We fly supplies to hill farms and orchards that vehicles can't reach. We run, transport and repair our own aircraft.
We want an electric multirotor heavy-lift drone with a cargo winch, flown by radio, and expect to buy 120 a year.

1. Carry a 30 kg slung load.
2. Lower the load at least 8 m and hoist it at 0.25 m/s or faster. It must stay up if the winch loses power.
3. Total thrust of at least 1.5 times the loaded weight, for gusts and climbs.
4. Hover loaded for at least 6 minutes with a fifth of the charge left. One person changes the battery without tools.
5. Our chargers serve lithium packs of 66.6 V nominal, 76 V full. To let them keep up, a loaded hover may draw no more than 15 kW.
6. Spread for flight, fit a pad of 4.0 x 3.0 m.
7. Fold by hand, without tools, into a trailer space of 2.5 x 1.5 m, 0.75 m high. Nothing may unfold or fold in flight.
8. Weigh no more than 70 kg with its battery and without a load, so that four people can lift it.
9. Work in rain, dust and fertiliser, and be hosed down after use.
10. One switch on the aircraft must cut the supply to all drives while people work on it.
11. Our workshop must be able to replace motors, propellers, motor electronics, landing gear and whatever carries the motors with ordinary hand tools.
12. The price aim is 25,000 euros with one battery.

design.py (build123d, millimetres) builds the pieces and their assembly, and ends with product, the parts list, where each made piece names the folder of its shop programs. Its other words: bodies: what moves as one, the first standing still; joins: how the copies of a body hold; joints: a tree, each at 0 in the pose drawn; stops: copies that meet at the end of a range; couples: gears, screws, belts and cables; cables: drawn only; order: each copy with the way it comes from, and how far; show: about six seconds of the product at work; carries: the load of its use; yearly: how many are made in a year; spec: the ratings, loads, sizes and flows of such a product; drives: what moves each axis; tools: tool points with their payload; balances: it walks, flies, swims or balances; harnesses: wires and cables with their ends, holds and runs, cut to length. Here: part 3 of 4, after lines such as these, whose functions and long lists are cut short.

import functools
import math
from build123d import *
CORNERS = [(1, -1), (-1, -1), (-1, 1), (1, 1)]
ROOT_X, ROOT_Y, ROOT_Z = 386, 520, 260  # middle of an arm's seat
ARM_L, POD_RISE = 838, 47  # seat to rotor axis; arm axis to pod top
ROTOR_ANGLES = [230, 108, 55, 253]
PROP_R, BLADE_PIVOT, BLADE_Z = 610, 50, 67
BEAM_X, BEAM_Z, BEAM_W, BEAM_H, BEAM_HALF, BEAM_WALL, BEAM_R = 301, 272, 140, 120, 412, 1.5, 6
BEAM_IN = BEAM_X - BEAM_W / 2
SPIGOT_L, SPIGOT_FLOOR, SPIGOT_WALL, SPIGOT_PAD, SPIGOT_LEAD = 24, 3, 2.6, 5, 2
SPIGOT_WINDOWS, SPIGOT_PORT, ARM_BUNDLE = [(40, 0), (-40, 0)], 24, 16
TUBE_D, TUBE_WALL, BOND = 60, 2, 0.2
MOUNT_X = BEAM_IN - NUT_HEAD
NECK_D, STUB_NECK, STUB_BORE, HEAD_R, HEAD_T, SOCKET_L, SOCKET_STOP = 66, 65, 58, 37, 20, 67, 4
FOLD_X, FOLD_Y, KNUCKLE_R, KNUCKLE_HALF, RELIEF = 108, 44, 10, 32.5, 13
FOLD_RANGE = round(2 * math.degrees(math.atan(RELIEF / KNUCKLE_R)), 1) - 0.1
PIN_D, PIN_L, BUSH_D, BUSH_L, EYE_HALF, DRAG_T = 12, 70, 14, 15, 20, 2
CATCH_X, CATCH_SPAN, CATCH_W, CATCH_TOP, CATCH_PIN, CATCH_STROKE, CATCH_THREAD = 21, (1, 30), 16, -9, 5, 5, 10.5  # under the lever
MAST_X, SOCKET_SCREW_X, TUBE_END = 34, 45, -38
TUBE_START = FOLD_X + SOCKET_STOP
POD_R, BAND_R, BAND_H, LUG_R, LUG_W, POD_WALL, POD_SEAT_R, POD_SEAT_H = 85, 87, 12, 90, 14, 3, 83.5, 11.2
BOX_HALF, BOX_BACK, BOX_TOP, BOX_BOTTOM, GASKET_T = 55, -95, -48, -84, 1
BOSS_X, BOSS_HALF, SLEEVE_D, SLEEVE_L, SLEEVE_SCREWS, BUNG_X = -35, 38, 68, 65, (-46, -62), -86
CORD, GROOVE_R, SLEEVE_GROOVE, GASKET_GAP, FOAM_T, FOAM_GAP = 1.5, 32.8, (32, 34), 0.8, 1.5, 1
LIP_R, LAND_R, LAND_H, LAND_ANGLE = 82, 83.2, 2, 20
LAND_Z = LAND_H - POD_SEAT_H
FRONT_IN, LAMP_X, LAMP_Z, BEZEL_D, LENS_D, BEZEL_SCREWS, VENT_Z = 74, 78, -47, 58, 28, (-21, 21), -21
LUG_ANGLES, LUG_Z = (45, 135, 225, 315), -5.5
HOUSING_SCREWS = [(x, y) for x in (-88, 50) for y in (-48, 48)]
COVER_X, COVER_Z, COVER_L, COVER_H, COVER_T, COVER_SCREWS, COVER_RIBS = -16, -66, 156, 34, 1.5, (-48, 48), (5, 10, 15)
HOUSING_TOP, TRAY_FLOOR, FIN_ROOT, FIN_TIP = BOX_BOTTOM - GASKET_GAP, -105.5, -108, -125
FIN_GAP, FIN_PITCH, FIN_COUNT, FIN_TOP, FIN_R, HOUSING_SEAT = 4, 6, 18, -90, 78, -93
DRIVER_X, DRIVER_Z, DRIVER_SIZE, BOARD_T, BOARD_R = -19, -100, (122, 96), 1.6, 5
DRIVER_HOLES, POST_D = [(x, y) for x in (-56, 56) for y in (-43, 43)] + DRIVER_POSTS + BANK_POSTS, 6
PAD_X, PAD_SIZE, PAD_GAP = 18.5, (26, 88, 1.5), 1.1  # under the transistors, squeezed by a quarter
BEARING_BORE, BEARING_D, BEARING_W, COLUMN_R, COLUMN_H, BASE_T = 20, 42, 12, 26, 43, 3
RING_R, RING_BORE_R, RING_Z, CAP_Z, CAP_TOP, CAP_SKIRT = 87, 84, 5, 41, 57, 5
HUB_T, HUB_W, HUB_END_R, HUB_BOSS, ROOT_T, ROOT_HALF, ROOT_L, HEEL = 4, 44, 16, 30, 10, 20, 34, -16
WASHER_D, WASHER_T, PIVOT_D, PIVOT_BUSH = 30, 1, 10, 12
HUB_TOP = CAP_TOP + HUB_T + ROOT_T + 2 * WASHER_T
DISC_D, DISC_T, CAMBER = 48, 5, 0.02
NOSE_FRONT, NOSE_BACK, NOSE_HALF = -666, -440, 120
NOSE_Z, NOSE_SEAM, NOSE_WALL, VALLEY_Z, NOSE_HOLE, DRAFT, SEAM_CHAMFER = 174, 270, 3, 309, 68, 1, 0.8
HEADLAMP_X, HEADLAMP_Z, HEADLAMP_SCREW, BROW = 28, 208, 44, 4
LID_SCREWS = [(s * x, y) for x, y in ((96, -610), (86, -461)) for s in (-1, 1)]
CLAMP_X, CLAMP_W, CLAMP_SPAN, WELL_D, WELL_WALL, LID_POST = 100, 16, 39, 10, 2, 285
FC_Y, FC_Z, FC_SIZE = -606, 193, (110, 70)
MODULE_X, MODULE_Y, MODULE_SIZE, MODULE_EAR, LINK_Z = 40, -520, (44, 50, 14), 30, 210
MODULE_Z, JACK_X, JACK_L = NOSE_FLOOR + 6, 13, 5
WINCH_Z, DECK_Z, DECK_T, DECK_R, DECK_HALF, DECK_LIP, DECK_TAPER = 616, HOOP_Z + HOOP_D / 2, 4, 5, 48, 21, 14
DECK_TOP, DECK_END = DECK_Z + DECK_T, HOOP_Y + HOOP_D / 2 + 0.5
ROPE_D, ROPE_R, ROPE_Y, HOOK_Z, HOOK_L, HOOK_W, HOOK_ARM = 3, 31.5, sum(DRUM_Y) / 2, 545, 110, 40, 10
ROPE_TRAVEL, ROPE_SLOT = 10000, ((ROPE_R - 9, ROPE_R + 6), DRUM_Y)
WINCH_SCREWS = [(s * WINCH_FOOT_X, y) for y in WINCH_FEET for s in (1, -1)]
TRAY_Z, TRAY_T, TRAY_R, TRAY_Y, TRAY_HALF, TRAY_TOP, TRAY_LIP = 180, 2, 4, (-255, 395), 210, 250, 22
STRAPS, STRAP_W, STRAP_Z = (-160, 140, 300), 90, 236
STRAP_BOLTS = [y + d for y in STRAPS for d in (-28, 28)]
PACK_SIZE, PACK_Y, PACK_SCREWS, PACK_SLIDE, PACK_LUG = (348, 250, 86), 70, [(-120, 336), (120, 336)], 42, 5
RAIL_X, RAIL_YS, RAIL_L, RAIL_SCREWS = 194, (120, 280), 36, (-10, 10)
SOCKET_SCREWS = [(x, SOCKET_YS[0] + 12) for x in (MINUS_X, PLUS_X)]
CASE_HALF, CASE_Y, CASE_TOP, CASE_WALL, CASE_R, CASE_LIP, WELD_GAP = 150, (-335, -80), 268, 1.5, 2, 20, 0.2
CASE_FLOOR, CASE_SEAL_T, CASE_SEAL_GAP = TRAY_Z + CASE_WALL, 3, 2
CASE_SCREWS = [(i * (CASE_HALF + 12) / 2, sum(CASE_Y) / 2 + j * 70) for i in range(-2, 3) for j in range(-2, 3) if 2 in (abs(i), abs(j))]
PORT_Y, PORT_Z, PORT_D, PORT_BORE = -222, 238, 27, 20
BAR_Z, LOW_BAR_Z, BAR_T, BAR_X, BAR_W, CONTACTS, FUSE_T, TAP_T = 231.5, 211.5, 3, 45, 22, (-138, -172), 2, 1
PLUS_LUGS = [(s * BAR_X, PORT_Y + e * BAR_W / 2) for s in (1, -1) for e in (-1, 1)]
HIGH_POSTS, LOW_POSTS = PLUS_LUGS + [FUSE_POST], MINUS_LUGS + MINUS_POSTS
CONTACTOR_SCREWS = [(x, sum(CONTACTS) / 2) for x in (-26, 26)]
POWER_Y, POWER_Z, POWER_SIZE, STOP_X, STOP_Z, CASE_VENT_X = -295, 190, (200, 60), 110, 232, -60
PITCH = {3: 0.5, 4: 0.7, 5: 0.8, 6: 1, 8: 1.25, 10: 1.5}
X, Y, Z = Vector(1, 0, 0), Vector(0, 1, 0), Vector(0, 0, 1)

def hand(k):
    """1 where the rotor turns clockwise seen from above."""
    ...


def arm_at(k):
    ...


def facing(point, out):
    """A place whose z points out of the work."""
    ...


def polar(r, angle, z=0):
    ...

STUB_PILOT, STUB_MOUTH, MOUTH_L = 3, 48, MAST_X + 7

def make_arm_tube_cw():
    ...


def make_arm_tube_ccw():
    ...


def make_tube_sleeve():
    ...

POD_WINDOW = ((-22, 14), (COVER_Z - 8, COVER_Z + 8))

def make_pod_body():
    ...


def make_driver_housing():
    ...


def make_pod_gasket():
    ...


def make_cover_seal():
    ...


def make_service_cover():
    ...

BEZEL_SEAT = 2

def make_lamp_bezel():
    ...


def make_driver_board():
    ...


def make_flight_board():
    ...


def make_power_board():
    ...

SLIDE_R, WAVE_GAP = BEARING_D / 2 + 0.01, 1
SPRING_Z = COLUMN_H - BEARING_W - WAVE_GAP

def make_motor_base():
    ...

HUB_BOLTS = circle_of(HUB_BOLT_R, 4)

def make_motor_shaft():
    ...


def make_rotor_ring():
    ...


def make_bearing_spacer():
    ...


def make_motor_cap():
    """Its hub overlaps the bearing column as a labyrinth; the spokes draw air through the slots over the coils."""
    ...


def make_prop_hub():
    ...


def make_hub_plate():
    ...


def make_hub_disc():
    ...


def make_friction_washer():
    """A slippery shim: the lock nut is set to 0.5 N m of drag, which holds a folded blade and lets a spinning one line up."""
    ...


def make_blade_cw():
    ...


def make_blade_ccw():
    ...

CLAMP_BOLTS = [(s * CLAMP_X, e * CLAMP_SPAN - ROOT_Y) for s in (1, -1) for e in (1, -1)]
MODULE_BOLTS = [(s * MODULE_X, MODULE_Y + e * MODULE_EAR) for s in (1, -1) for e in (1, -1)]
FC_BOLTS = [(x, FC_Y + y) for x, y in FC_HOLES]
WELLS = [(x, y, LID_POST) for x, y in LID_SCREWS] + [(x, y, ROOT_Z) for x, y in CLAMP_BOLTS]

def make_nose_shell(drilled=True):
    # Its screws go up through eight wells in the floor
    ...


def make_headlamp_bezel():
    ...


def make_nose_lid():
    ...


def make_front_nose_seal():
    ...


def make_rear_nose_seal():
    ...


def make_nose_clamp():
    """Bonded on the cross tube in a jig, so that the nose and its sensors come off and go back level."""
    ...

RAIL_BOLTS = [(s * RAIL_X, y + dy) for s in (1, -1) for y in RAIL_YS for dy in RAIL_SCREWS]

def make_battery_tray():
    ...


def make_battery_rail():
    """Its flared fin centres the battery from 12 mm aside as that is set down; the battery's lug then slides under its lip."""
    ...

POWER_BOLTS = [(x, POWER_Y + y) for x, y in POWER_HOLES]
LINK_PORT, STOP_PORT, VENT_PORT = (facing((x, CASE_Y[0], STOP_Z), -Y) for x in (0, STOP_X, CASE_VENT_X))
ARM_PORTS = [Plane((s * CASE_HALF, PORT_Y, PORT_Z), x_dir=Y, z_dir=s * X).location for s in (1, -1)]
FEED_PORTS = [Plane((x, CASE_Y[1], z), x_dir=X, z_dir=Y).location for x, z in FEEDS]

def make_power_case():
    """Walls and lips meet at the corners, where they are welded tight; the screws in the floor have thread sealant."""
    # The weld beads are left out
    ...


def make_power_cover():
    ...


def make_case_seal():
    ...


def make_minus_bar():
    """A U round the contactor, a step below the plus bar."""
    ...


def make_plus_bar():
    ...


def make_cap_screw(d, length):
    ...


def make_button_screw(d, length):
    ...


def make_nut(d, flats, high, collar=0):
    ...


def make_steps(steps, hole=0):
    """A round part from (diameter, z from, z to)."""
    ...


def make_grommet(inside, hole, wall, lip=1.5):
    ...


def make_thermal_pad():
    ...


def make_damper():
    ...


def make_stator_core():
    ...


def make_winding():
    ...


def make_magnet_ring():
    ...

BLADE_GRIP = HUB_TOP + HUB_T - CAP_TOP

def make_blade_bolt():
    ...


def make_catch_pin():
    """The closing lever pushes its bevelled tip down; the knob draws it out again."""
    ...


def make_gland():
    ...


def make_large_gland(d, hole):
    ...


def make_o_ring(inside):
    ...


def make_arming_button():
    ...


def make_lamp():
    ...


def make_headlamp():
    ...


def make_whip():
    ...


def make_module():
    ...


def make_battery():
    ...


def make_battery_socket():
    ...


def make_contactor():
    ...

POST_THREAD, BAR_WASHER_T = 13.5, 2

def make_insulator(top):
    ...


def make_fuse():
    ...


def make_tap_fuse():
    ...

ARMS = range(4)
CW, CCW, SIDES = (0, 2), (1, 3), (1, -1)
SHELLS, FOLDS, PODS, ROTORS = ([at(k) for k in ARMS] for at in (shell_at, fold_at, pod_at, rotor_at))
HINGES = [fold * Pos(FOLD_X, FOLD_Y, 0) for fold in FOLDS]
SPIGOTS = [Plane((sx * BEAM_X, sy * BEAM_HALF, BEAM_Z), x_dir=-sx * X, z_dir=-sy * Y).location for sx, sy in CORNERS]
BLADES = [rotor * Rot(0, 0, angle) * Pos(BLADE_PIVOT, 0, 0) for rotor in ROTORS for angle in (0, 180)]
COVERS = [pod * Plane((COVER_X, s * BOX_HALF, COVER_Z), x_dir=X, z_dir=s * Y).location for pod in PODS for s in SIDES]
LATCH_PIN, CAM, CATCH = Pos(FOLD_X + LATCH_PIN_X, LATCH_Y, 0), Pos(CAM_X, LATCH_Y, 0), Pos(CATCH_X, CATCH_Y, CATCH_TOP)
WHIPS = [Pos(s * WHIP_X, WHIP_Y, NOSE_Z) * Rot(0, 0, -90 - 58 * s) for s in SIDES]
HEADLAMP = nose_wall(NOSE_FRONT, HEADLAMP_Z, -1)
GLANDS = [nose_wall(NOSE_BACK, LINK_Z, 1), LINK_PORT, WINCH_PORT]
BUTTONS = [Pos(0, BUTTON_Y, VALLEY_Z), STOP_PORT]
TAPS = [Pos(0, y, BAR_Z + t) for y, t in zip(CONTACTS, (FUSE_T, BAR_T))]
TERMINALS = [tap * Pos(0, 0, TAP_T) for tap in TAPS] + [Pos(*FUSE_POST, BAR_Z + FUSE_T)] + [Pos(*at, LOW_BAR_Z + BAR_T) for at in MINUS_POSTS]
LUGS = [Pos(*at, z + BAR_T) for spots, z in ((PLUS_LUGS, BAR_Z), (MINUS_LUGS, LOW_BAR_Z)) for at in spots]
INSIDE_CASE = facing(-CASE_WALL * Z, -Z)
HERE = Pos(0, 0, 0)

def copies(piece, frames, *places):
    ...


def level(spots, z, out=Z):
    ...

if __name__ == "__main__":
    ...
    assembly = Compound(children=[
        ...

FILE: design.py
        *copies(make_catch_pin(), FOLDS, CATCH),  # Catch pin
        *copies(make_arm_tube_cw(), [arm_at(k) for k in CW], Pos(TUBE_START, 0, 0)),  # Arm tube CW
        *copies(make_arm_tube_ccw(), [arm_at(k) for k in CCW], Pos(TUBE_START, 0, 0)),  # Arm tube CCW
        *copies(make_button_screw(3, 5), FOLDS, facing((FOLD_X + SOCKET_SCREW_X, NECK_D / 2, 0), Y)),  # Tube screw

        *copies(make_tube_sleeve(), PODS, Plane((TUBE_END, 0, -POD_RISE), x_dir=-Z, z_dir=-X).location),  # Tube sleeve
        *copies(make_steps([(TUBE_D - 2 * TUBE_WALL - 2, -10, -8), (TUBE_D - 2 * TUBE_WALL + 1, -8, 2), (TUBE_D - 2 * TUBE_WALL - 2, 2, 4)], ARM_BUNDLE),
                PODS, facing((BUNG_X, 0, -POD_RISE), X)),  # Tube grommet
        *copies(make_pod_body(), PODS),  # Pod body
        *copies(make_button_screw(4, 10), PODS, *level([(x, 0) for x in SLEEVE_SCREWS], BOX_BOTTOM, -Z)),  # Sleeve screw
        *copies(make_pod_gasket(), PODS, Pos(0, 0, HOUSING_TOP - (GASKET_T - GASKET_GAP) / 2)),  # Pod gasket
        *copies(make_o_ring(2 * GROOVE_R), PODS, facing((TUBE_END - sum(SLEEVE_GROOVE) / 2, 0, -POD_RISE), X)),  # Sleeve O-ring
        *copies(make_o_ring(2 * LIP_R), PODS, Pos(0, 0, LAND_Z - LAND_H / 2)),  # Motor O-ring
        *copies(make_steps([(12, 0, 0.3)]), [pod * facing((FRONT_IN, 0, LAMP_Z + VENT_Z), -X) for pod in PODS]
                + [VENT_PORT * INSIDE_CASE]),  # Vent patch
        *copies(make_cover_seal(), COVERS, Pos(sum(POD_WINDOW[0]) / 2 - COVER_X, 0, -FOAM_GAP)),  # Cover seal
        *copies(make_driver_housing(), PODS),  # Driver housing
        *copies(make_cap_screw(4, 16), PODS, *level(HOUSING_SCREWS, HOUSING_SEAT, -Z)),  # Housing screw
        *copies(make_thermal_pad(), PODS, Pos(PAD_X, 0, DRIVER_Z - PAD_GAP)),  # Thermal pad
        *copies(make_driver_board(), PODS, Pos(DRIVER_X, 0, DRIVER_Z)),  # Driver board
        *copies(make_button_screw(3, 6), PODS, *level([(DRIVER_X + x, y) for x, y in DRIVER_HOLES], DRIVER_Z + BOARD_T)),  # Driver screw
        *copies(make_service_cover(), COVERS),  # Service cover
        *copies(make_button_screw(3, 5), COVERS, *level([(x, 0) for x in COVER_SCREWS], COVER_T)),  # Cover screw
        *copies(make_lamp(), PODS, facing((LAMP_X, 0, LAMP_Z), X)),  # Position lamp
        *copies(make_lamp_bezel(), PODS, Pos(0, 0, LAMP_Z)),  # Lamp bezel
        *copies(make_button_screw(3, 6), PODS, *[facing((LAMP_X + BEZEL_SEAT, y, LAMP_Z), X) for y in BEZEL_SCREWS]),  # Bezel screw

        *copies(make_motor_base(), PODS),  # Motor base
        *copies(make_button_screw(5, 16), PODS, *[facing(polar(LUG_R, a, LUG_Z), polar(1, a)) for a in LUG_ANGLES]),  # Motor screw
        *copies(make_stator_core(), PODS),  # Stator core
        *copies(make_winding(), PODS),  # Stator winding
        *copies(make_steps([(BEARING_D, 0, BEARING_W)], 27.6), PODS, HERE, Pos(0, 0, COLUMN_H - BEARING_W)),  # Bearing outer ring
        *copies(make_steps([(27, 0, BEARING_W)], BEARING_BORE), PODS, HERE, Pos(0, 0, COLUMN_H - BEARING_W)),  # Bearing inner ring
        *copies(make_steps([(BEARING_D - 1, 0, WAVE_GAP)], 34), PODS, Pos(0, 0, SPRING_Z)),  # Wave spring
        *copies(make_bearing_spacer(), ROTORS),  # Bearing spacer
        *copies(make_motor_shaft(), ROTORS),  # Motor shaft
        *copies(make_steps([(26, -3, 0)], 16.2), ROTORS),  # Shaft washer
        *copies(make_nut(16, 24, 8), ROTORS, facing(-3 * Z, -Z)),  # Shaft nut
        *copies(make_motor_cap(), ROTORS),  # Motor cap
        *copies(make_rotor_ring(), ROTORS),  # Rotor ring
        *copies(make_magnet_ring(), ROTORS),  # Rotor magnets
        *copies(make_prop_hub(), ROTORS),  # Prop hub
        *copies(make_hub_plate(), ROTORS, Pos(0, 0, HUB_TOP)),  # Hub plate
        *copies(make_hub_disc(), ROTORS, Pos(0, 0, HUB_TOP + HUB_T)),  # Hub disc
        *copies(make_cap_screw(6, 35), ROTORS, *level(HUB_BOLTS, HUB_TOP + HUB_T + DISC_T)),  # Hub screw
        *copies(make_blade_cw(), [BLADES[2 * k + i] for k in CW for i in (0, 1)], Pos(0, 0, BLADE_Z)),  # Blade CW
        *copies(make_blade_ccw(), [BLADES[2 * k + i] for k in CCW for i in (0, 1)], Pos(0, 0, BLADE_Z)),  # Blade CCW
        *copies(make_steps([(PIVOT_BUSH + 0.04, -ROOT_T / 2, ROOT_T / 2)], PIVOT_D + 0.02), BLADES, Pos(0, 0, BLADE_Z)),  # Blade bush

        *copies(make_friction_washer(), BLADES, *[facing((0, 0, BLADE_Z + s * ROOT_T / 2), s * Z) for s in (-1, 1)]),  # Friction washer
        *copies(make_blade_bolt(), BLADES, Pos(0, 0, HUB_TOP + HUB_T)),  # Blade bolt
        *copies(make_nut(8, 13, 6.8, 2.4), BLADES, facing(CAP_TOP * Z, -Z)),  # Blade nut

        HERE * make_nose_shell(),  # Nose shell-1
        HERE * make_nose_lid(),  # Nose lid-1
        Pos(0, 0, NOSE_SEAM) * make_front_nose_seal(),  # Front nose seal-1
        Pos(0, 0, NOSE_SEAM) * make_rear_nose_seal(),  # Rear nose seal-1
        *copies(make_nose_clamp(), [Pos(s * CLAMP_X, -ROOT_Y, ROOT_Z) for s in SIDES]),  # Nose clamp
        *copies(make_grommet(TUBE_D, NOSE_HOLE, NOSE_WALL, 4), [facing((s * (NOSE_HALF - 0.4), -ROOT_Y, ROOT_Z), s * X) for s in SIDES]),  # Nose grommet
        *copies(make_steps([(5, -8, 0)], 4), level(LID_SCREWS, LID_POST, -Z) + level(CLAMP_BOLTS, ROOT_Z, -Z)),  # Nose insert
        *copies(make_cap_screw(4, 12), [facing((x, y, z - NOSE_WALL), -Z) for x, y, z in WELLS]),  # Nose screw
        *copies(make_steps([(4, -4, 0)], 3), level(FC_BOLTS + MODULE_BOLTS, MODULE_Z)),  # Board insert
        *copies(make_damper(), level(FC_BOLTS, MODULE_Z)),  # Damper
        Pos(0, FC_Y, FC_Z) * make_flight_board(),  # Flight board-1
        Pos(MODULE_X, MODULE_Y, MODULE_Z) * make_module(),  # Satellite receiver-1
        Pos(-MODULE_X, MODULE_Y, MODULE_Z) * make_module(),  # Radio-1
        *copies(make_button_screw(3, 6), level(FC_BOLTS, FC_Z + BOARD_T) + level(MODULE_BOLTS, MODULE_Z + 2)
                + level(POWER_BOLTS, POWER_Z + BOARD_T)),  # Board screw
        HEADLAMP * make_headlamp_bezel(),  # Headlamp bezel-1
        HEADLAMP * Pos(0, 0, -NOSE_WALL) * make_headlamp(),  # Headlamp-1
        *copies(make_button_screw(3, 12), [HEADLAMP * Pos(s * HEADLAMP_SCREW, 0, BROW) for s in SIDES]),  # Headlamp screw
        *copies(make_steps([(6.35, -9, NOSE_WALL), (9, NOSE_WALL, 5), (4, 5, 12)]), WHIPS),  # Aerial socket
        *copies(make_nut(6.35, 8, 2), WHIPS, facing((0, 0, 0), -Z)),  # Aerial nut
        *copies(make_whip(), WHIPS, Pos(0, 0, -2)),  # Whip aerial
        BUTTONS[0] * make_arming_button(),  # Arming button-1
        BUTTONS[1] * make_steps([(16, -26, 0), (20, 0, 4), (12, 4, 10), (30, 10, 18)]),  # Stop button-1
        *copies(make_nut(16, 19, 3), [at * facing(-wall * Z, -Z) for at, wall in zip(BUTTONS, (NOSE_WALL, CASE_WALL))]),  # Button nut
        *copies(make_gland(), GLANDS),  # Gland
        *copies(make_nut(12, 17, 4), [at * facing(-wall * Z, -Z) for at, wall in zip(GLANDS, (NOSE_WALL, CASE_WALL, CASE_WALL))]),  # Gland nut

        HERE * make_battery_tray(),  # Battery tray-1
        *copies(make_button_screw(6, 16), [facing((s * (MOUNT_X - TRAY_T), y, STRAP_Z), -s * X) for s in SIDES for y in STRAP_BOLTS]),  # Tray screw
        *copies(make_battery_rail(), [Pos(s * RAIL_X, y, TRAY_Z) * Rot(0, 0, 90 - 90 * s) for s in SIDES for y in RAIL_YS]),  # Battery rail
        *copies(make_button_screw(4, 10), level(RAIL_BOLTS, TRAY_Z - TRAY_T, -Z)),  # Rail screw
        *copies(make_steps([(6.4, -0.9, 0), (8.7, 0, 2)], 5), level(PACK_SCREWS, TRAY_Z - TRAY_T, -Z)),  # Clinch nut
        HERE * make_battery(),  # Battery-1
        *copies(make_steps([(5, -10, 0), (10, 0, 7.5), (20, 7.5, 11.5)]), level(PACK_SCREWS, TRAY_Z + PACK_LUG)),  # Thumb screw
        HERE * make_power_case(),  # Power case-1
        Pos(0, 0, CASE_TOP - (CASE_SEAL_T - CASE_SEAL_GAP) / 2) * make_case_seal(),  # Case seal-1
        Pos(0, 0, CASE_TOP + CASE_SEAL_GAP) * make_power_cover(),  # Power cover-1
        *copies(make_steps([(5.4, -0.9, 0), (7.9, 0, 2)], 4), level(CASE_SCREWS, CASE_TOP - CASE_WALL, -Z)),  # Case nut
        *copies(make_button_screw(4, 8), level(CASE_SCREWS, CASE_TOP + CASE_SEAL_GAP + CASE_WALL)),  # Case screw
        *copies(make_steps([(4.2, 0, POWER_Z - TRAY_Z)], 3), level(POWER_BOLTS, TRAY_Z)),  # Standoff
        HERE * make_battery_socket(),  # Battery socket-1
        HERE * make_contactor(),  # Contactor-1
        *copies(make_button_screw(5, 12), level(SOCKET_SCREWS + CONTACTOR_SCREWS, TRAY_Z - TRAY_T, -Z)),  # Unit screw
        Pos(0, CONTACTS[0], BAR_Z) * make_fuse(),  # Main fuse-1
        Pos(0, 0, LOW_BAR_Z) * make_minus_bar(),  # Minus bar-1
        Pos(0, 0, BAR_Z) * make_plus_bar(),  # Plus bar-1
        *copies(make_tap_fuse(), TAPS),  # Tap fuse
        *copies(make_steps([(18, 0, BAR_WASHER_T)], 8.4), TERMINALS + LUGS),  # Bar washer
        *copies(make_button_screw(8, 16), TERMINALS, Pos(0, 0, BAR_WASHER_T)),  # Terminal screw
        *copies(make_button_screw(8, 16), LUGS, Pos(0, 0, BAR_WASHER_T)),  # Lug screw
        *copies(make_insulator(BAR_Z), level(HIGH_POSTS, 0)),  # Insulator
        *copies(make_insulator(LOW_BAR_Z), level(LOW_POSTS, 0)),  # Low insulator
        *copies(make_button_screw(8, 12), level(HIGH_POSTS + LOW_POSTS, TRAY_Z - TRAY_T, -Z)),  # Insulator screw
        Pos(0, POWER_Y, POWER_Z) * make_power_board(),  # Power board-1
        *copies(make_large_gland(32, PORT_BORE), ARM_PORTS),  # Arm gland
        *copies(make_nut(32, 40, 6), ARM_PORTS, INSIDE_CASE),  # Arm gland nut
        *copies(make_large_gland(25, 13.6), FEED_PORTS),  # Feed gland
        *copies(make_nut(25, 32, 6), FEED_PORTS, INSIDE_CASE),  # Feed gland nut
        *copies(make_grommet(PORT_BORE, PORT_D, BEAM_WALL), [facing((s * BEAM_IN, PORT_Y, PORT_Z), -s * X) for s in SIDES]),  # Beam grommet
    ])


# ---- Product
def some(piece, first, last=None):
    return [f"{piece}-{i}" for i in range(first, (last or first) + 1)]


def of(piece, k, count=1):
    """The copies that belong to corner (or blade, or side) k."""
    return some(piece, k * count + 1, (k + 1) * count)


def one(piece, k):
    return f"{piece}-{k + 1}"


def handed(piece, k, i=0, count=1):
    return f"{piece} {'CW' if hand(k) > 0 else 'CCW'}-{k // 2 * count + i + 1}"


def spot(frame, x=0, y=0, z=0):
    return [round(v, 4) for v in (frame * Pos(x, y, z)).position]


def way(frame, direction):
    return [round(v, 7) for v in (frame * Pos(direction)).position - frame.position]


def put(names, direction=None, travel=40, frame=HERE):
    step = {"put": [names] if isinstance(names, str) else names}
    return step if direction is None else {**step, "from": way(frame, direction), "travel": travel}


def led(names, *moves):
    return {"put": names, "path": [list(move) for move in moves]}


def group(name, steps, direction, travel, frame=HERE):
    return [{"group": name, "steps": steps}, put("@" + name, direction, travel, frame)]


def thread(male, d, start, end, pitch=None):
    return {"male": male, "d": d, "pitch": pitch or PITCH[d], "from": list(start), "to": list(end)}


def bought(name, material, finish, grams, *threads):
    return {"bought": name, "material": material, "finish": finish, "grams": grams, **({"threads": list(threads)} if threads else {})}


AL, HARD_AL, PROFILE_AL, STAINLESS = "aluminium 6061-T6", "aluminium 7075-T6", "aluminium 6063-T6", "stainless steel 304"
BRIGHT, DYED, BLACK, PLASTIC, RUBBER = "aluminium", "black anodised", "#1d2124 paint", "#1a1f24 plastic", "black rubber"
MADE = {
    "Left beam": (PROFILE_AL, BLACK), "Right beam": (PROFILE_AL, BLACK), "Corner shell": (AL, BRIGHT), "Inner plate": (HARD_AL, BRIGHT),
    "Arm plate CW": (HARD_AL, BRIGHT), "Arm plate CCW": (HARD_AL, BRIGHT), "Beam spigot": (AL, BRIGHT), "Cross collar": (HARD_AL, BRIGHT),
    "Front cross tube": (AL, BLACK), "Rear cross tube": (AL, BLACK), "Skid socket": (AL, BRIGHT), "Skid": (AL, BLACK),
    "Hoop leg": (AL, BLACK), "Hoop elbow": (STAINLESS, "stainless steel"), "Hoop bar": (AL, BLACK), "Hoop saddle": (PROFILE_AL, BLACK),
    "Leg plug": ("acetal (POM)", PLASTIC), "Arm stub": (HARD_AL, BRIGHT), "Arm socket": (HARD_AL, BRIGHT),
    "Latch pin": ("stainless steel 303", "stainless steel"), "Cover seal": ("foam", RUBBER),
    "Front nose seal": ("foam", RUBBER), "Rear nose seal": ("foam", RUBBER),
    "Barrel nut": ("alloy steel 42CrMo4", "nickel"), "Catch block": (AL, BRIGHT), "Latch lever": (HARD_AL, DYED),
    "Arm tube CW": (AL, BLACK), "Arm tube CCW": (AL, BLACK), "Tube sleeve": (AL, BRIGHT), "Pod body": (AL, BRIGHT),
    "Pod gasket": ("silicone", "light grey rubber"), "Driver housing": (AL, BRIGHT), "Driver board": ("FR4", "green plastic"),
    "Service cover": (PROFILE_AL, BRIGHT), "Lamp bezel": ("PA12", "#c9ccd0 paint"), "Motor base": (AL, DYED),
    "Bearing spacer": ("stainless steel 303", "stainless steel"), "Motor shaft": ("alloy steel 42CrMo4", "nickel"),
    "Motor cap": (HARD_AL, BRIGHT), "Rotor ring": ("mild steel S235", BLACK), "Prop hub": (HARD_AL, DYED),
    "Hub plate": (HARD_AL, DYED), "Hub disc": (AL, BRIGHT), "Friction washer": ("PTFE", PLASTIC),
    "Blade CW": (HARD_AL, DYED), "Blade CCW": (HARD_AL, DYED),
    "Headlamp bezel": ("acetal (POM)", PLASTIC),
    "Nose shell": ("ASA", PLASTIC), "Nose lid": ("ASA", PLASTIC), "Nose clamp": ("PA12", PLASTIC), "Flight board": ("FR4", "green plastic"),
    "Battery tray": ("aluminium 5052-H32", BLACK), "Battery rail": (PROFILE_AL, DYED),
    "Power case": ("aluminium 5052-H32", BLACK), "Power cover": ("aluminium 5052-H32", BLACK),
    "Winch plate": ("aluminium 5052-H32", BRIGHT), "Rope guide": ("acetal (POM)", PLASTIC), "Case seal": ("foam", RUBBER),
    "Minus bar": ("copper", "tin"), "Plus bar": ("copper", "tin"), "Power board": ("FR4", "green plastic"),
}
STANDARD = {
    "Plate screw": "ISO7380 M5x16", "Spigot screw": "ISO4762 M5x16", "Collar screw": "ISO4762 M5x10", "Skid socket screw": "ISO4762 M5x10",
    "Skid bolt": "ISO7380 M5x55", "Skid nut": "ISO7040 M5", "Stub screw": "ISO4762 M6x16", "Catch screw": "ISO7380 M4x25",
    "Hinge nut": "ISO7040 M10", "Latch bolt": "ISO7380 M6x60", "Latch set screw": "ISO4026 M4x10", "Tube screw": "ISO7380 M3x5",
    "Latch nut": "ISO4035 M6", "Sleeve screw": "ISO7380 M4x10",
    "Housing screw": "ISO4762 M4x16", "Driver screw": "ISO7380 M3x6", "Cover screw": "ISO7380 M3x5", "Bezel screw": "ISO7380 M3x6",
    "Bearing outer ring": "BEARING 6004", "Bearing inner ring": "BEARING 6004", "Shaft nut": "ISO4035 M16x1.5", "Hub screw": "ISO4762 M6x35",
    "Blade nut": "ISO7040 M8", "Board screw": "ISO7380 M3x6", "Rail screw": "ISO7380 M4x10", "Clinch nut": "CLINCH M5",
    "Unit screw": "ISO7380 M5x12", "Terminal screw": "ISO7380 M8x16", "Lug screw": "ISO7380 M8x16", "Insulator screw": "ISO7380 M8x12",
    "Case nut": "CLINCH M4", "Standoff": "STANDOFF M3x10", "Winch plate bolt": "ISO7380 M6x45", "Winch plate nut": "ISO7040 M6",
    "Winch screw": "ISO4762 M6x16", "Guide screw": "ISO7380 M4x10",
}
BLACK_SCREWS = {"Beam screw": "ISO7380 M5x8", "Hoop bolt": "ISO7380 M6x50", "Motor screw": "ISO7380 M5x16", "Nose screw": "ISO4762 M4x12",
                "Headlamp screw": "ISO7380 M3x12", "Tray screw": "ISO7380 M6x16", "Case screw": "ISO7380 M4x8"}
INSERTS = {"Nose insert": "INSERT M4x8", "Board insert": "INSERT M3x4"}
STATOR = "frameless motor stator 160x24, 36 slots, wound for 40 rpm/V, 76 V, 7.5 kW peak at the shaft"
PLUNGER = "spring indexing plunger M10 with bevelled 5 mm pin and knob, 5 mm stroke, 6 to 15 N"
WINCH = "electric rope winch with DC motor 54 V 220 W, planetary gearbox, 100 rpm, 12 N m, load brake, limit switches, 11 m of 3 mm steel rope"
PIECES = {
    **{name: {"folder": name.lower().replace(" ", "_"), "material": material, "finish": finish} for name, (material, finish) in MADE.items()},
    **{name: {"bought": size, "finish": "stainless steel"} for name, size in STANDARD.items()},
    **{name: {"bought": size, "finish": "blackened steel"} for name, size in BLACK_SCREWS.items()},
    **{name: {"bought": size, "finish": "brass"} for name, size in INSERTS.items()},
    "Gland": {"bought": "GLAND M12", "finish": PLASTIC},
    "Gland nut": bought("gland lock nut M12x1.5", "PA6", PLASTIC, 1, thread(False, 12, (0, 0, 0), (0, 0, 4), 1.5)),
    "Button nut": bought("panel nut M16x1", "brass C360", "nickel", 3, thread(False, 16, (0, 0, 0), (0, 0, 3), 1)),
    "Rivet nut": bought("blind rivet nut M6, flat head", STAINLESS, "stainless steel", 4, thread(False, 6, (0, 0, 1), (0, 0, -13))),
    "Satellite aerial": bought("GNSS helix antenna with M8 stud and lead", "ABS", PLASTIC, 18, thread(True, 8, STUB_NECK / 2 * Z, STUB_MOUTH / 2 * Z)),
    "Blanking plug": bought("blanking plug M8", "PA6", "light grey plastic", 1, thread(True, 8, STUB_NECK / 2 * Z, STUB_MOUTH / 2 * Z)),
    "Hinge pin": bought("low-head shoulder screw 12x70 M10, hardened and ground", "stainless steel 420", "stainless steel", 80,
                        thread(True, 10, (0, 0, -PIN_L), (0, 0, -PIN_L - 16))),
    "Hinge bush": bought("PTFE-lined bronze bush 12x14x15", "phosphor bronze", "bronze", 5),
    "Thrust bush": bought("flanged bronze bush 12x14x12, flange 20x1", "phosphor bronze", "bronze", 5),
    "Drag washer": bought("phenolic laminate friction washer 12x20x2", "phenolic laminate", "#6b4a2b plastic", 0.6),
    "Hinge washer": bought("hardened support washer DIN 988 12x18x1.2", "stainless steel 420", "stainless steel", 1.3),
    "Hinge disc springs": bought("two disc spring washers DIN 2093 23x12.2x1.5", "spring steel", "blackened steel", 7),
    "Latch disc springs": bought("four disc spring washers DIN 6796 M6", "spring steel", "blackened steel", 6),
    "Lever bush": bought("PTFE-lined bronze bush 10x12x10", "phosphor bronze", "bronze", 3),
    "Cam roller": bought("PTFE-lined steel plain bearing 20x26x7, hardened", "stainless steel 420", "stainless steel", 11),
    "Roller clip": bought("circlip DIN 471 20x1.2", "stainless spring steel 301", "stainless steel", 1.3),
    "Catch body": bought(PLUNGER, "stainless steel 303", "stainless steel", 11, thread(True, 10, (0, 0, 0), (0, 0, -CATCH_W))),
    "Catch pin": bought(PLUNGER, "stainless steel 303", "stainless steel", 12),
    "Sleeve O-ring": {"bought": "ORING 65x1.5", "material": "rubber NBR", "finish": RUBBER},
    "Motor O-ring": {"bought": "ORING 162x1.5", "material": "rubber NBR", "finish": RUBBER},
    "Vent patch": bought("self-adhesive vent membrane 12, polyester backed", "PET", "white plastic", 0.1),
    "Aerial nut": bought("SMA panel nut 1/4-36", "brass C360", "nickel", 0.5, thread(False, 6.35, (0, 0, 0), (0, 0, 2), 0.706)),
    "Tube grommet": bought("split tube grommet 56x16 with four wire holes, clamped between two PA6 plates by two M4 screws", "rubber EPDM", RUBBER, 45),
    "Thermal pad": bought("soft self-adhesive thermal pad 88x26x1.5, 6 W/mK, 5 kV", "silicone", "grey rubber", 10),
    "Position lamp": bought("LED position lamp 12 V 1 W, IP67, with flange seal and lead", "PC", "#f4f1e6 plastic", 14),
    "Stator core": bought(STATOR, "electrical steel M270-35A", "#7fa35a paint", 880),
    "Stator winding": bought(STATOR, "copper", "copper", 590),
    "Rotor magnets": bought("frameless motor rotor magnet set, 42 poles N45SH in a comb, 168x161x27", "mild steel S235", "nickel", 300),
    "Wave spring": bought("wave spring washer 41x34x0.4 for bearing 6004, free height 3, 120 N at 1", "spring steel", "blackened steel", 1.5),
    "Shaft washer": bought("hardened support washer 16x26x3", "steel C45", "blackened steel", 8),
    "Blade bolt": bought("low-head shoulder screw 10x20 M8", "alloy steel 42CrMo4", "blackened steel", 20,
                         thread(True, 8, (0, 0, 0.1 - BLADE_GRIP), (0, 0, -BLADE_GRIP - 11))),
    "Blade bush": bought("PTFE-lined bronze bush 10x12x10", "phosphor bronze", "bronze", 3),
    "Nose grommet": bought("grommet 60x68x3", "rubber EPDM", "dark grey rubber", 11),
    "Damper": bought("rubber vibration mount 8x10 M3 male-female", "rubber NR", RUBBER, 2,
                     thread(True, 3, (0, 0, 0), (0, 0, -4)), thread(False, 3, (0, 0, 10), (0, 0, 4.8))),
    "Satellite receiver": bought("dual-antenna RTK GNSS receiver 12 V 1 W", AL, BRIGHT, 45),
    "Radio": bought("2.4 GHz control and telemetry radio 12 V 3 W", AL, DYED, 50),
    "Headlamp": bought("twin LED headlamp 12 V 3 W, IP67, with face seal and lead", "PC", "#f4f1e6 plastic", 35,
                       *[thread(False, 3, (s * HEADLAMP_SCREW, 0, 0), (s * HEADLAMP_SCREW, 0, -8)) for s in SIDES]),
    "Aerial socket": bought("SMA bulkhead jack with seal and coax lead", "brass C360", "brass", 4, thread(True, 6.35, (0, 0, 2), (0, 0, -7), 0.706)),
    "Whip aerial": bought("2.4 GHz whip antenna 150 mm, SMA", "TPE", PLASTIC, 12, thread(False, 6.35, (0, 0, 0), (0, 0, -8), 0.706)),
    "Arming button": bought("sealed push button 16 mm, normally open, 24 V 2 A", STAINLESS, "stainless steel", 14,
                            thread(True, 16, (0, 0, 0), (0, 0, -12), 1)),
    "Stop button": bought("emergency stop switch 16 mm, latching, normally closed, 24 V 3 A", "PA6", "#c0281e plastic", 20,
                          thread(True, 16, (0, 0, 0), (0, 0, -12), 1)),
    "Battery": bought("18S lithium battery pack 66.6 V 36 Ah with BMS protection and thermistor, 15 C peak, blade contacts, handle", "PC", PLASTIC, 14500),
    "Thumb screw": bought("knurled thumb screw DIN 464 M5x10", STAINLESS, "blackened steel", 15, thread(True, 5, (0, 0, 0), (0, 0, -10))),
    "Battery socket": bought("potted floating blind-mate battery socket 100 V 350 A, 600 A for a minute, with 70 mm2 leads", "PBT-GF30 V0", PLASTIC, 260,
                             *[thread(False, 5, (x, y, TRAY_Z), (x, y, TRAY_Z + 12)) for x, y in SOCKET_SCREWS]),
    "Contactor": bought("sealed DC contactor 900 V 500 A, coil 12 V 3 W", "PBT-GF30 V0", "light grey plastic", 430,
                        *[thread(False, 8, (0, y, BAR_Z), (0, y, BAR_Z - POST_THREAD)) for y in CONTACTS],
                        *[thread(False, 5, (x, y, CASE_FLOOR), (x, y, CASE_FLOOR + 10)) for x, y in CONTACTOR_SCREWS]),
    **{name: bought(f"bus bar standoff insulator {top - CASE_FLOOR:g} mm M8, 1000 V", "PBT-GF30 V0", "#8a2a20 plastic", grams,
                    thread(False, 8, CASE_FLOOR * Z, (CASE_FLOOR + POST_THREAD) * Z), thread(False, 8, top * Z, (top - POST_THREAD) * Z))
       for name, top, grams in (("Insulator", BAR_Z, 28), ("Low insulator", LOW_BAR_Z, 19))},
    "Main fuse": bought("bolt-down ANL fuse 125 V 400 A, slow", "copper", "#d98a9c plastic", 30),
    "Tap fuse": bought("stud-mount fuse holder with 10 A 125 V DC fuse and lead", "copper", PLASTIC, 12),
    "Bar washer": bought("conical spring washer DIN 6796 M8, drawn flat", "spring steel", "zinc steel", 3),
    "Arm gland": bought("cable gland M32x1.5 with multi-hole seal, IP68", "PA6", PLASTIC, 30, thread(True, 32, (0, 0, 0), (0, 0, -8), 1.5)),
    "Arm gland nut": bought("gland lock nut M32x1.5", "PA6", PLASTIC, 5, thread(False, 32, (0, 0, 0), (0, 0, 6), 1.5)),
    "Feed gland": bought("cable gland M25x1.5, IP68", "PA6", PLASTIC, 18, thread(True, 25, (0, 0, 0), (0, 0, -8), 1.5)),
    "Feed gland nut": bought("gland lock nut M25x1.5", "PA6", PLASTIC, 3, thread(False, 25, (0, 0, 0), (0, 0, 6), 1.5)),
    "Winch housing": bought(WINCH, "aluminium A380", BLACK, 2200,
                            *[thread(False, 6, (x, y, DECK_TOP - WINCH_Z), (x, y, DECK_TOP - WINCH_Z + 14)) for x, y in WINCH_SCREWS]),
    "Winch drum": bought(WINCH, STAINLESS, "stainless steel", 800),
    "Load hook": bought("self-releasing load hook with swaged swivel, 50 kg working load, cocked by 50 N, opens below 15 N", HARD_AL, BRIGHT, 200),
    "Spigot grommet": bought("grommet 16x24x3", "rubber EPDM", RUBBER, 3),
    "Beam grommet": bought("grommet 20x27x1.5", "rubber EPDM", RUBBER, 4),
}

BODIES, JOINS, JOINTS, STOPS, DRIVES = {"frame": ["Left beam-1"]}, [], [], [], []
NAMES = ["front left", "front right", "rear right", "rear left"]
LEVER_OPEN, LEVER_RANGE, LATCH_OPEN, LATCH_RANGE, BLADE_STOWED = 130, 143, 45, 49, 87
FOLD_FIRST, FOLD_SECOND = 104, 60  # the two arms of a side nest: the second lies outside the first


def stowed(k):
    """Joint values with the hub across its arm and both blades folded toward the frame."""
    return {f"{NAMES[k]} rotor": 90 - ROTOR_ANGLES[k], f"{NAMES[k]} blade 1": BLADE_STOWED, f"{NAMES[k]} blade 2": -BLADE_STOWED}


for k, name in enumerate(NAMES):
    beam = "Left beam-1" if CORNERS[k][0] > 0 else "Right beam-1"
    stub, socket, lever, tube, base, shaft = (one("Arm stub", k), one("Arm socket", k), one("Latch lever", k), handed("Arm tube", k),
                                              one("Motor base", k), one("Motor shaft", k))
    catch, roller = one("Catch pin", k), one("Cam roller", 2 * k)
    BODIES[f"{name} arm"] = [tube] + [copy for piece, count in (
        ("Arm socket", 1), ("Hinge bush", 2), ("Tube screw", 1), ("Tube sleeve", 1), ("Tube grommet", 1), ("Pod body", 1),
        ("Sleeve screw", 2), ("Pod gasket", 1), ("Driver housing", 1), ("Housing screw", 4), ("Thermal pad", 1), ("Driver board", 1),
        ("Driver screw", len(DRIVER_HOLES)), ("Service cover", 2), ("Cover screw", 4), ("Position lamp", 1), ("Lamp bezel", 1), ("Bezel screw", 2),
        ("Sleeve O-ring", 1), ("Motor O-ring", 1), ("Vent patch", 1), ("Cover seal", 2),
        ("Motor base", 1), ("Motor screw", 4), ("Stator core", 1), ("Stator winding", 1), ("Bearing outer ring", 2),
        ("Wave spring", 1)) for copy in of(piece, k, count)]
    BODIES[f"{name} latch"] = [one(piece, k) for piece in ("Latch pin", "Latch bolt", "Latch disc springs", "Latch nut", "Latch set screw", "Barrel nut")]
    BODIES[f"{name} lever"] = [lever] + [copy for piece in ("Lever bush", "Cam roller", "Roller clip") for copy in of(piece, k, 2)]
    BODIES[f"{name} catch"] = [catch]
    BODIES[f"{name} rotor"] = [copy for piece, count in (
        ("Motor shaft", 1), ("Bearing inner ring", 2), ("Bearing spacer", 1), ("Shaft washer", 1), ("Shaft nut", 1), ("Motor cap", 1),
        ("Rotor ring", 1), ("Rotor magnets", 1), ("Prop hub", 1), ("Hub plate", 1), ("Hub disc", 1), ("Hub screw", 4), ("Friction washer", 4),
        ("Blade bolt", 2), ("Blade nut", 2)) for copy in of(piece, k, count)]
    upright = way(FOLDS[k], Z)
    # The hinge carries the lift's moment and the cam holds the arm out; the hinge's friction keeps it folded at any angle
    unlatched = {f"{name} catch": CATCH_STROKE, f"{name} lever": LEVER_OPEN}
    JOINTS += [
        {"name": f"{name} fold", "type": "hinge", "on": "frame", "moves": f"{name} arm", "at": spot(HINGES[k]), "axis": upright,
         "range": [0, FOLD_RANGE], "holds_by": [one("Drag washer", 2 * k + 1), socket],
         "after": {**unlatched, f"{name} latch": LATCH_OPEN, **stowed(k), **stowed(3 - k)}},
        {"name": f"{name} latch", "type": "hinge", "on": f"{name} arm", "moves": f"{name} latch", "at": spot(FOLDS[k] * LATCH_PIN),
         "axis": upright, "range": [0, LATCH_RANGE], "after": unlatched, "holds_by": [roller, stub]},
        {"name": f"{name} lever", "type": "hinge", "on": f"{name} latch", "moves": f"{name} lever", "at": spot(FOLDS[k] * CAM),
         "axis": upright, "range": [0, LEVER_RANGE], "after": {f"{name} catch": CATCH_STROKE}, "holds_by": [catch, lever]},
        {"name": f"{name} catch", "type": "slide", "on": "frame", "moves": f"{name} catch", "at": spot(FOLDS[k] * CATCH),
         "axis": way(FOLDS[k], -Z), "range": [0, CATCH_STROKE], "holds_by": [catch, one("Catch body", k)]},
        {"name": f"{name} rotor", "type": "hinge", "on": f"{name} arm", "moves": f"{name} rotor", "at": spot(PODS[k], z=COLUMN_H / 2),
         "axis": way(PODS[k], Z)}]
    STOPS += [{"joint": f"{name} fold", "at": 0, "between": [socket, stub]}, {"joint": f"{name} fold", "at": FOLD_RANGE, "between": [socket, stub]},
              {"joint": f"{name} lever", "at": 0, "between": [lever, stub]},
              *[{"joint": f"{name} catch", "at": at, "between": [catch, one("Catch body", k)]} for at in (0, CATCH_STROKE)]]
    # Direct drive, 0.24 N m per A. Loaded hover: 260 N from 17.6 N m at 1,820 rpm. At the most: 440 N from 29.4 N m at 2,400 rpm
    DRIVES.append({"joint": f"{name} rotor", "by": [one("Stator core", k), one("Rotor magnets", k)], "rated": 18.5, "peak": 30, "speed": 14400, "brake": False})
    for i in (0, 1):
        blade, body = handed("Blade", k, i, 2), f"{name} blade {i + 1}"
        BODIES[body] = [blade, one("Blade bush", 2 * k + i)]
        JOINS.append([one("Blade bush", 2 * k + i), blade, "press"])
        JOINTS.append({"name": body, "type": "hinge", "on": f"{name} rotor", "moves": body, "at": spot(BLADES[2 * k + i], z=BLADE_Z),
                       "axis": way(PODS[k], Z), "range": [-90, 90], "holds_by": [of("Friction washer", 2 * k + i, 2)[1], blade]})
    JOINS += [[one("Beam spigot", k), beam, "glue"], [one("Cross collar", k), "Front cross tube-1" if k < 2 else "Rear cross tube-1", "glue"],
              [one("Hoop elbow", k), one("Hoop leg", k), "glue"], [one("Hoop elbow", k), one("Hoop bar", k // 2), "glue"],
              [tube, socket, "glue"], [one("Tube sleeve", k), tube, "glue"], [one("Tube grommet", k), tube, "press"],
              *[[bush, socket, "press"] for bush in of("Hinge bush", k, 2)], *[[bush, lever, "press"] for bush in of("Lever bush", k, 2)],
              *[[clip, lever, "snap"] for clip in of("Roller clip", k, 2)],
              [one("Thermal pad", k), one("Driver housing", k), "glue"],
              # Retaining compound also keeps the lower outer ring when the aluminium is warm
              [one("Stator core", k), base, "glue"], [one("Bearing outer ring", 2 * k), base, "press"],
              *[[ring, shaft, "press"] for ring in of("Bearing inner ring", k, 2)], [shaft, one("Motor cap", k), "press"],
              [one("Motor cap", k), one("Rotor ring", k), "glue"], [one("Rotor magnets", k), one("Rotor ring", k), "glue"]]
    JOINS += [[one("Vent patch", k), one("Pod body", k), "glue"], [one("Cover seal", 2 * k), one("Pod body", k), "glue"],
              [one("Cover seal", 2 * k + 1), one("Pod body", k), "glue"],
              [one("Stator winding", k), base, "glue"],  # the three leads are potted in their holes
              [one("Shaft nut", k), shaft, "glue"]]  # thread locker; all screws in metal but the terminals' have it too
JOINS += [[nut, beam, "crimp"] for i, beam in enumerate(("Left beam-1", "Right beam-1")) for nut in of("Rivet nut", i, 10)]
JOINS += [[clamp, "Front cross tube-1", "glue"] for clamp in some("Nose clamp", 1, 2)]
JOINS += [[f"{end} nose seal-1", "Nose shell-1", "glue"] for end in ("Front", "Rear")]
# The knurled inserts are melted in, not pressed cold
JOINS += [[insert, "Nose shell-1", "press"] for insert in some("Board insert", 1, 8)]
JOINS += [[insert, "Nose lid-1", "press"] for insert in some("Nose insert", 1, 4)]
JOINS += [[insert, one("Nose clamp", i), "press"] for i in (0, 1) for insert in of("Nose insert", i + 2, 2)]
JOINS += [[nut, "Power case-1", "press"] for nut in some("Case nut", 1, len(CASE_SCREWS)) + some("Standoff", 1, 4)]
JOINS += [[nut, "Battery tray-1", "press"] for nut in some("Clinch nut", 1, 2)]
JOINS += [[seal, "Power case-1", "glue"] for seal in ("Case seal-1", "Vent patch-5")]

# The winch hoists 30 kg with 9.3 N m at 0.27 to 0.33 m/s, and its brake holds the load without power
ROPE_RATIO = round(math.radians(ROPE_R), 2)
ROPE = [[body, [ROPE_R, ROPE_Y, z], [0, 0, -1]] for body, z in (("frame", WINCH_Z), ("frame", DECK_Z), ("hook", HOOK_Z))]
JOINTS += [{"name": "winch", "type": "hinge", "on": "frame", "moves": "drum", "at": [0, ROPE_Y, WINCH_Z], "axis": [0, 1, 0],
            "range": [0, int(ROPE_TRAVEL / ROPE_RATIO)], "holds_by": ["Winch housing-1", "Winch drum-1"]},
           {"name": "hook", "type": "cord", "on": "frame", "moves": "hook", "at": [ROPE_R, ROPE_Y, DECK_Z], "axis": [0, 0, -1], "range": [0, ROPE_TRAVEL]}]
BODIES |= {"drum": ["Winch drum-1"], "hook": ["Load hook-1"]}
DRIVES.append({"joint": "winch", "by": ["Winch housing-1", "Winch drum-1"], "rated": 12, "peak": 20, "speed": 600, "brake": True})


def corner_steps(k):
    sx, sy = CORNERS[k]
    return group(f"corner {k + 1}", [
        put(one("Corner shell", k)), put(one("Inner plate", k), -sx * X), put(of("Plate screw", 2 * k, 7), -sx * X),
        put(one("Cross collar", k), -sx * X), put(of("Collar screw", k, 6), -sx * X, 80),
        put(one("Skid socket", k), -Z), put(of("Skid socket screw", k, 4), -Z, 50),
        put(one("Beam spigot", k), -sy * Y), put(one("Spigot grommet", k), -sy * Y), put(of("Spigot screw", k, 4), -sy * Y, 50)], sx * X, 80)


def beam_steps(i, name):
    inward = -SIDES[i] * X
    return group(name, [put(f"{name}-1"), put(of("Rivet nut", i, 10), inward), put(one("Beam grommet", i), inward)], Y, 60)


def hoop_steps(i):
    steps = [put(one("Hoop bar", i)), put(one("Leg plug", 4 + i), X, 240),
             *[put(one("Hoop elbow", k), CORNERS[k][0] * X, 60) for k in (2 * i, 2 * i + 1)]]
    return [*group(f"hoop {i + 1}", steps + [put(of(piece, i, 2), -Z, 110) for piece in ("Hoop leg", "Leg plug")], Z, 150),
            put(of("Hoop saddle", i, 2), Z, 130),
            *[led(of("Hoop bolt", k, 2), -CORNERS[k][0] * 60 * X, -150 * Z) for k in (2 * i, 2 * i + 1)]]


def motor_steps(k):
    pod = PODS[k]
    lower, upper = zip(of("Bearing outer ring", k, 2), of("Bearing inner ring", k, 2))
    bell = [put(one("Motor cap", k)), put(one("Motor shaft", k), -Z, 40, pod), put(one("Rotor ring", k), -Z, 70, pod),
            put(one("Rotor magnets", k), -Z, 70, pod)]
    return [put(one("Motor base", k)), put(list(lower), -Z, 40, pod), put([one("Bearing spacer", k), one("Wave spring", k)], Z, 50, pod),
            put(list(upper), Z, 40, pod), put([one("Stator core", k), one("Stator winding", k)], Z, 60, pod), *group(f"bell {k + 1}", bell, Z, 80, pod),
            put(one("Shaft washer", k), -Z, 30, pod), put(one("Shaft nut", k), -Z, 30, pod), put(one("Motor O-ring", k), -Z, 30, pod)]


def arm_steps(k):
    out, arm, fold, pod = CORNERS[k][0] * X, arm_at(k), FOLDS[k], PODS[k]
    stub = [put(one("Arm stub", k)), led([one("Thrust bush", k)], way(fold, -16 * Z), way(fold, 40 * Y)),
            put(one("Catch block", k), -Y, 30, fold), put(of("Catch screw", k, 2), -Y, 40, fold)]
    root = [put(handed("Arm plate", k)), *group(f"stub {k + 1}", stub, X, 40, arm), put(of("Stub screw", k, 4), -X, 50, arm),
            put(one("Satellite aerial" if k < 2 else "Blanking plug", k % 2), Z, 20, arm)]
    boom = [put(one("Arm socket", k)), put(one("Hinge bush", 2 * k), Z, 40, fold), put(one("Hinge bush", 2 * k + 1), -Z, 40, fold),
            put(handed("Arm tube", k), X, 80, arm), put(one("Tube screw", k), Y, 30, fold), put(one("Tube sleeve", k), X, 80, arm),
            put(one("Sleeve O-ring", k), X, 50, arm)]
    body = [put(one("Pod body", k)), led([one("Vent patch", k)], way(pod, -10 * X), way(pod, -60 * Z)),
            put(one("Position lamp", k), X, 30, pod), put(one("Lamp bezel", k), X, 30, pod), put(of("Bezel screw", k, 2), X, 30, pod)]
    latch = [put(one("Latch lever", k)), *[put(one(piece, 2 * k + i), up, 30, fold) for piece in ("Lever bush", "Cam roller", "Roller clip")
                                           for i, up in enumerate((Z, -Z))], put(one("Barrel nut", k), Z, 40, arm)]
    return [*group(f"root {k + 1}", root, out, 40), put(of("Plate screw", 2 * k + 1, 7), out, 25),
            *group(f"boom {k + 1}", boom, X, 40, arm), put(of("Drag washer", k, 2), Y, 30, fold), put(one("Hinge pin", k), Z, 100, arm),
            *[put(one(piece, k), -Z, 30, arm) for piece in ("Hinge washer", "Hinge disc springs", "Hinge nut")],
            {"group": f"latch {k + 1}", "steps": latch}, led([f"@latch {k + 1}"], way(arm, -2 * X), way(fold, -24 * Y), way(arm, 20 * X), way(arm, 200 * Z)),
            put(one("Latch pin", k), Z, 60, arm), put([one("Latch nut", k), one("Latch disc springs", k)], -Y, 30, fold),
            led([one("Latch bolt", k)], way(arm, 70 * X), way(arm, 200 * Z)), put(one("Latch set screw", k), Z, 40, fold),
            led([one("Catch body", k), one("Catch pin", k)], way(fold, -24 * Z), way(fold, 40 * X), way(fold, -100 * Z)),
            put(one("Tube grommet", k), X, 80, arm), *group(f"pod {k + 1}", body, X, 80, arm), put(of("Sleeve screw", k, 2), -Z, 30, pod)]


def drive_steps(k):
    pod = PODS[k]
    driver = [put(one("Driver housing", k)), put(one("Thermal pad", k), Z, 30, pod), put(one("Driver board", k), Z, 30, pod),
              put(of("Driver screw", k, len(DRIVER_HOLES)), Z, 30, pod), put(one("Pod gasket", k), Z, 30, pod)]
    return [*group(f"motor {k + 1}", motor_steps(k), Z, 40, pod),
            *[put(screw, polar(1, angle), 30, pod) for screw, angle in zip(of("Motor screw", k, 4), LUG_ANGLES)],
            *group(f"driver {k + 1}", driver, -Z, 40, pod), put(of("Housing screw", k, 4), -Z, 60, pod),
            *[put(names, Z, 40, COVERS[i]) for i in (2 * k, 2 * k + 1)
              for names in (of("Cover seal", i), of("Service cover", i), of("Cover screw", i, 2))]]


def propeller_steps(k):
    pod, washers = PODS[k], of("Friction washer", k, 4)
    blades = [step for i in (0, 1) for step in group(f"blade {2 * k + i + 1}", [
        put(handed("Blade", k, i, 2)), put(one("Blade bush", 2 * k + i), Z, 30, pod)], Z, 50, pod)]
    steps = [put(one("Prop hub", k)), put(washers[::2], Z, 30, pod), *blades, put(washers[1::2], Z, 30, pod), put(one("Hub plate", k), Z, 40, pod),
             put(of("Blade bolt", k, 2), Z, 45, pod), put(of("Blade nut", k, 2), -Z, 30, pod)]
    return [*group(f"propeller {k + 1}", steps, Z, 40, pod), put(one("Hub disc", k), Z, 20, pod), put(of("Hub screw", k, 4), Z, 50, pod)]


SUPPLY_STEPS = [
    put("Battery tray-1"), put(some("Clinch nut", 1, 2) + ["Rope guide-1"], -Z), put(some("Guide screw", 1, 4), Z),
    put(some("Battery rail", 1, 4), Z, 80), put(some("Rail screw", 1, len(RAIL_BOLTS)), -Z),
    *group("power case", [
        put("Power case-1"), put(some("Case nut", 1, len(CASE_SCREWS)) + some("Standoff", 1, 4), -Z), put("Vent patch-5", Y, 30),
        put("Power board-1", Z, 90), put(some("Board screw", 9, 12), Z, 90),
        put(["Gland-2", "Stop button-1"], -Y), put(["Gland nut-2", "Button nut-2"], Y, 30), put("Arm gland-1", X), put("Arm gland nut-1", -X, 30),
        put(["Arm gland-2", "Gland-3"], -X), put(["Arm gland nut-2", "Gland nut-3"], X, 30),
        put(some("Feed gland", 1, 2), Y), put(some("Feed gland nut", 1, 2), -Y, 30)], Z, 90),
    put(["Battery socket-1", "Contactor-1", *some("Insulator", 1, len(HIGH_POSTS)), *some("Low insulator", 1, len(LOW_POSTS))], Z, 90),
    put(some("Unit screw", 1, 4) + some("Insulator screw", 1, len(HIGH_POSTS + LOW_POSTS)), -Z),
    put(["Minus bar-1", "Plus bar-1", "Main fuse-1"], Z, 70), put(some("Tap fuse", 1, 2), Z, 60),
    put(some("Bar washer", 1, len(TERMINALS + LUGS)), Z, 60), put(some("Terminal screw", 1, len(TERMINALS)) + some("Lug screw", 1, len(LUGS)), Z, 80)]

WINCH_STEPS = [
    put("Winch plate-1", Z), put(some("Winch plate bolt", 1, 4), Z, 60), put(some("Winch plate nut", 1, 4), -Z),
    put(["Winch housing-1", "Winch drum-1"], Z), put(some("Winch screw", 1, 4), -Z, 60), put("Load hook-1", -Z)]
NOSE_STEPS = [
    put("Nose shell-1"), put(some("Board insert", 1, 8), Z, 110), put("Headlamp-1", -Z, 20, HEADLAMP), put("Headlamp bezel-1", Z, 20, HEADLAMP),
    put(some("Headlamp screw", 1, 2), Z, 40, HEADLAMP), put(some("Damper", 1, 4), Z, 110), put(["Flight board-1", "Satellite receiver-1", "Radio-1"], Z, 110),
    put(some("Board screw", 1, 8), Z, 110), put(some("Aerial socket", 1, 2), Z, 110), put(some("Aerial nut", 1, 2), -Z),
    put("Gland-1", Z, 40, GLANDS[0]), put("Gland nut-1", -Z, 15, GLANDS[0])]
ORDER = [
    put("Front cross tube-1"), put("Nose grommet-1", X, 130), put("Nose grommet-2", -X, 130), *corner_steps(0), *corner_steps(1),
    *beam_steps(0, "Left beam"), *beam_steps(1, "Right beam"),
    *group("rear end", [put("Rear cross tube-1"), *corner_steps(2), *corner_steps(3)], Y, 60),
    *[put(of("Beam screw", k, 2), -CORNERS[k][0] * X, 20) for k in ARMS],
    put(some("Skid", 1, 2), -Z, 50), put(some("Skid bolt", 1, 4), X, 70), put(some("Skid nut", 1, 4), -X, 20),
    *hoop_steps(0), *hoop_steps(1), *WINCH_STEPS,
    *group("supply", SUPPLY_STEPS, -Z, 100), put(some("Tray screw", 1, 6), -X, 25), put(some("Tray screw", 7, 12), X, 25),
    *group("nose", NOSE_STEPS, -Z, 70),
    *[step for i in (0, 1) for step in group(f"clamp {i + 1}", [put(one("Nose clamp", i)), put(of("Nose insert", i + 2, 2), -Z)], Z, 40)],
    put(some("Nose screw", 5, 8), -Z, 100), put(some("Whip aerial", 1, 2), -Z, 15),
    *[step for k in ARMS for step in arm_steps(k)], *[step for k in ARMS for step in drive_steps(k)],
    put(["Front nose seal-1", "Rear nose seal-1"], Z, 100),
    *group("lid", [put("Nose lid-1"), put(some("Nose insert", 1, 4), -Z), put("Arming button-1", Z), put("Button nut-1", -Z, 50)], Z, 70),
    put(some("Nose screw", 1, 4), -Z, 125),
    put("Case seal-1", Z, 80), put("Power cover-1", Z, 80), put(some("Case screw", 1, len(CASE_SCREWS)), Z),
    led(["Battery-1"], PACK_SLIDE * Y, 180 * Z), put(some("Thumb screw", 1, 2), Z, 100),
    *[step for k in ARMS for step in propeller_steps(k)]]


# ---- Wiring
# VPACK  66.6 V (76 V full), 225 A in a loaded hover, 520 A for seconds: battery, socket, 70 mm2 leads, 400 A fuse, 500 A contactor
# VBUS   contactor and bars, 16 mm2 to each driver board, 56 A in hover and 130 A for seconds
# Each of the two reaches the power board through a 10 A fuse on the contactor's stud
# +12V   2 A from the power board: flight board, receiver, radio, headlamp, contactor coil; each driver makes its own for gates and lamp
# +3V3   on the flight board (controller, two inertial units, barometer, compass) and on each driver board
# Motors: J3 to J5 of the driver below each, 10 mm2 leads with bullet plugs, 73 A in hover and 130 A for seconds; sensorless, no brakes; CAN
# Winch: VBUS through the power board's bridge, at no more than 54 V, and J9, 4 A and 7 A at the start; its load brake and limit switches are its own
# Stop button: power board J4, in series with the contactor's coil; it blocks the precharge too, and so cuts all five drives for work at the aircraft.
# While the rotors run, the radio stops them, by DISARM. Arming button: flight board J5
HARNESSES = []
PHASE_LOOPS = [(12, -36, -40), (14, 0, -40), (12, 36, -40)]  # slack, so that the driver is plugged in below its pod
CAN = (("CANH", "yellow"), ("CANL", "green"))


def plug(board, ref, **more):
    return {"board": board, "ref": ref, **more}


def end(copy, by, at, out, frame=HERE, **more):
    return {"on": copy, "by": by, "at": spot(frame, *at), "out": way(frame, out), **more}


def grip(copy, at, along, frame=HERE, **more):
    return {"by": copy, "at": spot(frame, *at), "along": way(frame, along), **more}


def ring(screws, i, places, out, **more):
    """A crimped lug under a screw and its washer."""
    return end(one(screws, i), "ring M8", (0, 0, 0), out, places[i], row=[0, 0, 1], **more)


def bullet(board, ref):
    """A gold-plated 6 mm plug with a solder cup."""
    return plug(board, ref, by="bullet", mm2=16, amps=130)


def tie(copy, at, along):
    return {"tie": copy, "at": list(at), "along": list(along)}


def lead(name, after, a, b, via, wires=(), cable=None, holds=None):
    """A harness without branches; wires are (net, pin, size and colour, amps)."""
    HARNESSES.append({"name": name, "after": after, "ends": {"a": a, "b": b}, "holds": holds or {}, "runs": [["a", *via, "b"]],
                      "wires": [[net, f"a.{pin}", f"b.{pin}", size, amps] for net, pin, size, amps in wires],
                      "cables": [{**cable, "from": "a", "to": "b"}] if cable else []})


# An arm harness is laid in its beam while both ends are open. Corner, stub, tube and pod are then slid over its tails one by one.
# The braid ends before the split bung, which is clamped round the wires before the pod goes on: this shuts the pod off from the open fold
for i, (side, arms) in enumerate(((1, (0, 3)), (-1, (1, 2)))):
    ends, wires = {}, []
    holds = {"case": grip(one("Arm gland", i), (0, 0, 12), Z, ARM_PORTS[i], after="@supply"),
             "beam": grip(one("Beam grommet", i), (side * (BEAM_IN + BEAM_WALL / 2), PORT_Y, PORT_Z), side * X)}
    runs = [{"via": ["case", 72, "beam"], "cover": "braid"}]
    for lug, k in enumerate(arms, 2 * i):
        driver = one("Driver board", k)
        ends |= {f"minus{k}": ring("Lug screw", len(PLUS_LUGS) + lug, LUGS, -Y, after="@supply"),
                 f"plus{k}": ring("Lug screw", lug, LUGS, side * X, after="@supply"),
                 f"hub{k}": plug("Power board-1", f"J{5 + k}", keyed="one bus: any of the four sockets will do", after="@supply"),
                 f"vbus{k}": bullet(driver, "J1"), f"gnd{k}": bullet(driver, "J2"), f"can{k}": plug(driver, "J6")}
        holds |= {f"corner{k}": grip(one("Spigot grommet", k), (0, 0, SPIGOT_FLOOR / 2), -Z, SPIGOTS[k], after="@rear end"),
                  f"pod{k}": grip(one("Tube grommet", k), (BUNG_X, 0, -POD_RISE), X, PODS[k], after=one("Tube grommet", k))}
        runs += [[f"minus{k}", 108 if k < 2 else 88, "case"], [f"plus{k}", 110, "case"], {"via": [f"hub{k}", 130, "case"], "cover": "twisted"},
                 {"via": ["beam", 240 if k < 2 else 690, [side * BEAM_X, PORT_Y + 90 * CORNERS[k][1], PORT_Z + 10], f"corner{k}",
                          975, spot(FOLDS[k], -10), spot(FOLDS[k], FOLD_X), f"pod{k}"], "cover": "braid"},
                 [f"pod{k}", 100, f"vbus{k}"], [f"pod{k}", 120, f"gnd{k}"],
                 {"via": [f"pod{k}", 135, spot(PODS[k], -25, -25, -55), f"can{k}"], "cover": "twisted"}]
        wires += [["VBUS", f"plus{k}.1", f"vbus{k}.1", "16 mm2 silicone red", 56], ["GND", f"minus{k}.1", f"gnd{k}.1", "16 mm2 silicone black", 56],
                  *[[net, f"hub{k}.{pin}", f"can{k}.{pin}", f"AWG24 silicone {colour}", 0.05] for pin, (net, colour) in enumerate(CAN, 1)]]
    HARNESSES.append({"name": ("Left arms", "Right arms")[i], "after": one("Beam grommet", i), "ends": ends, "holds": holds, "runs": runs, "wires": wires})
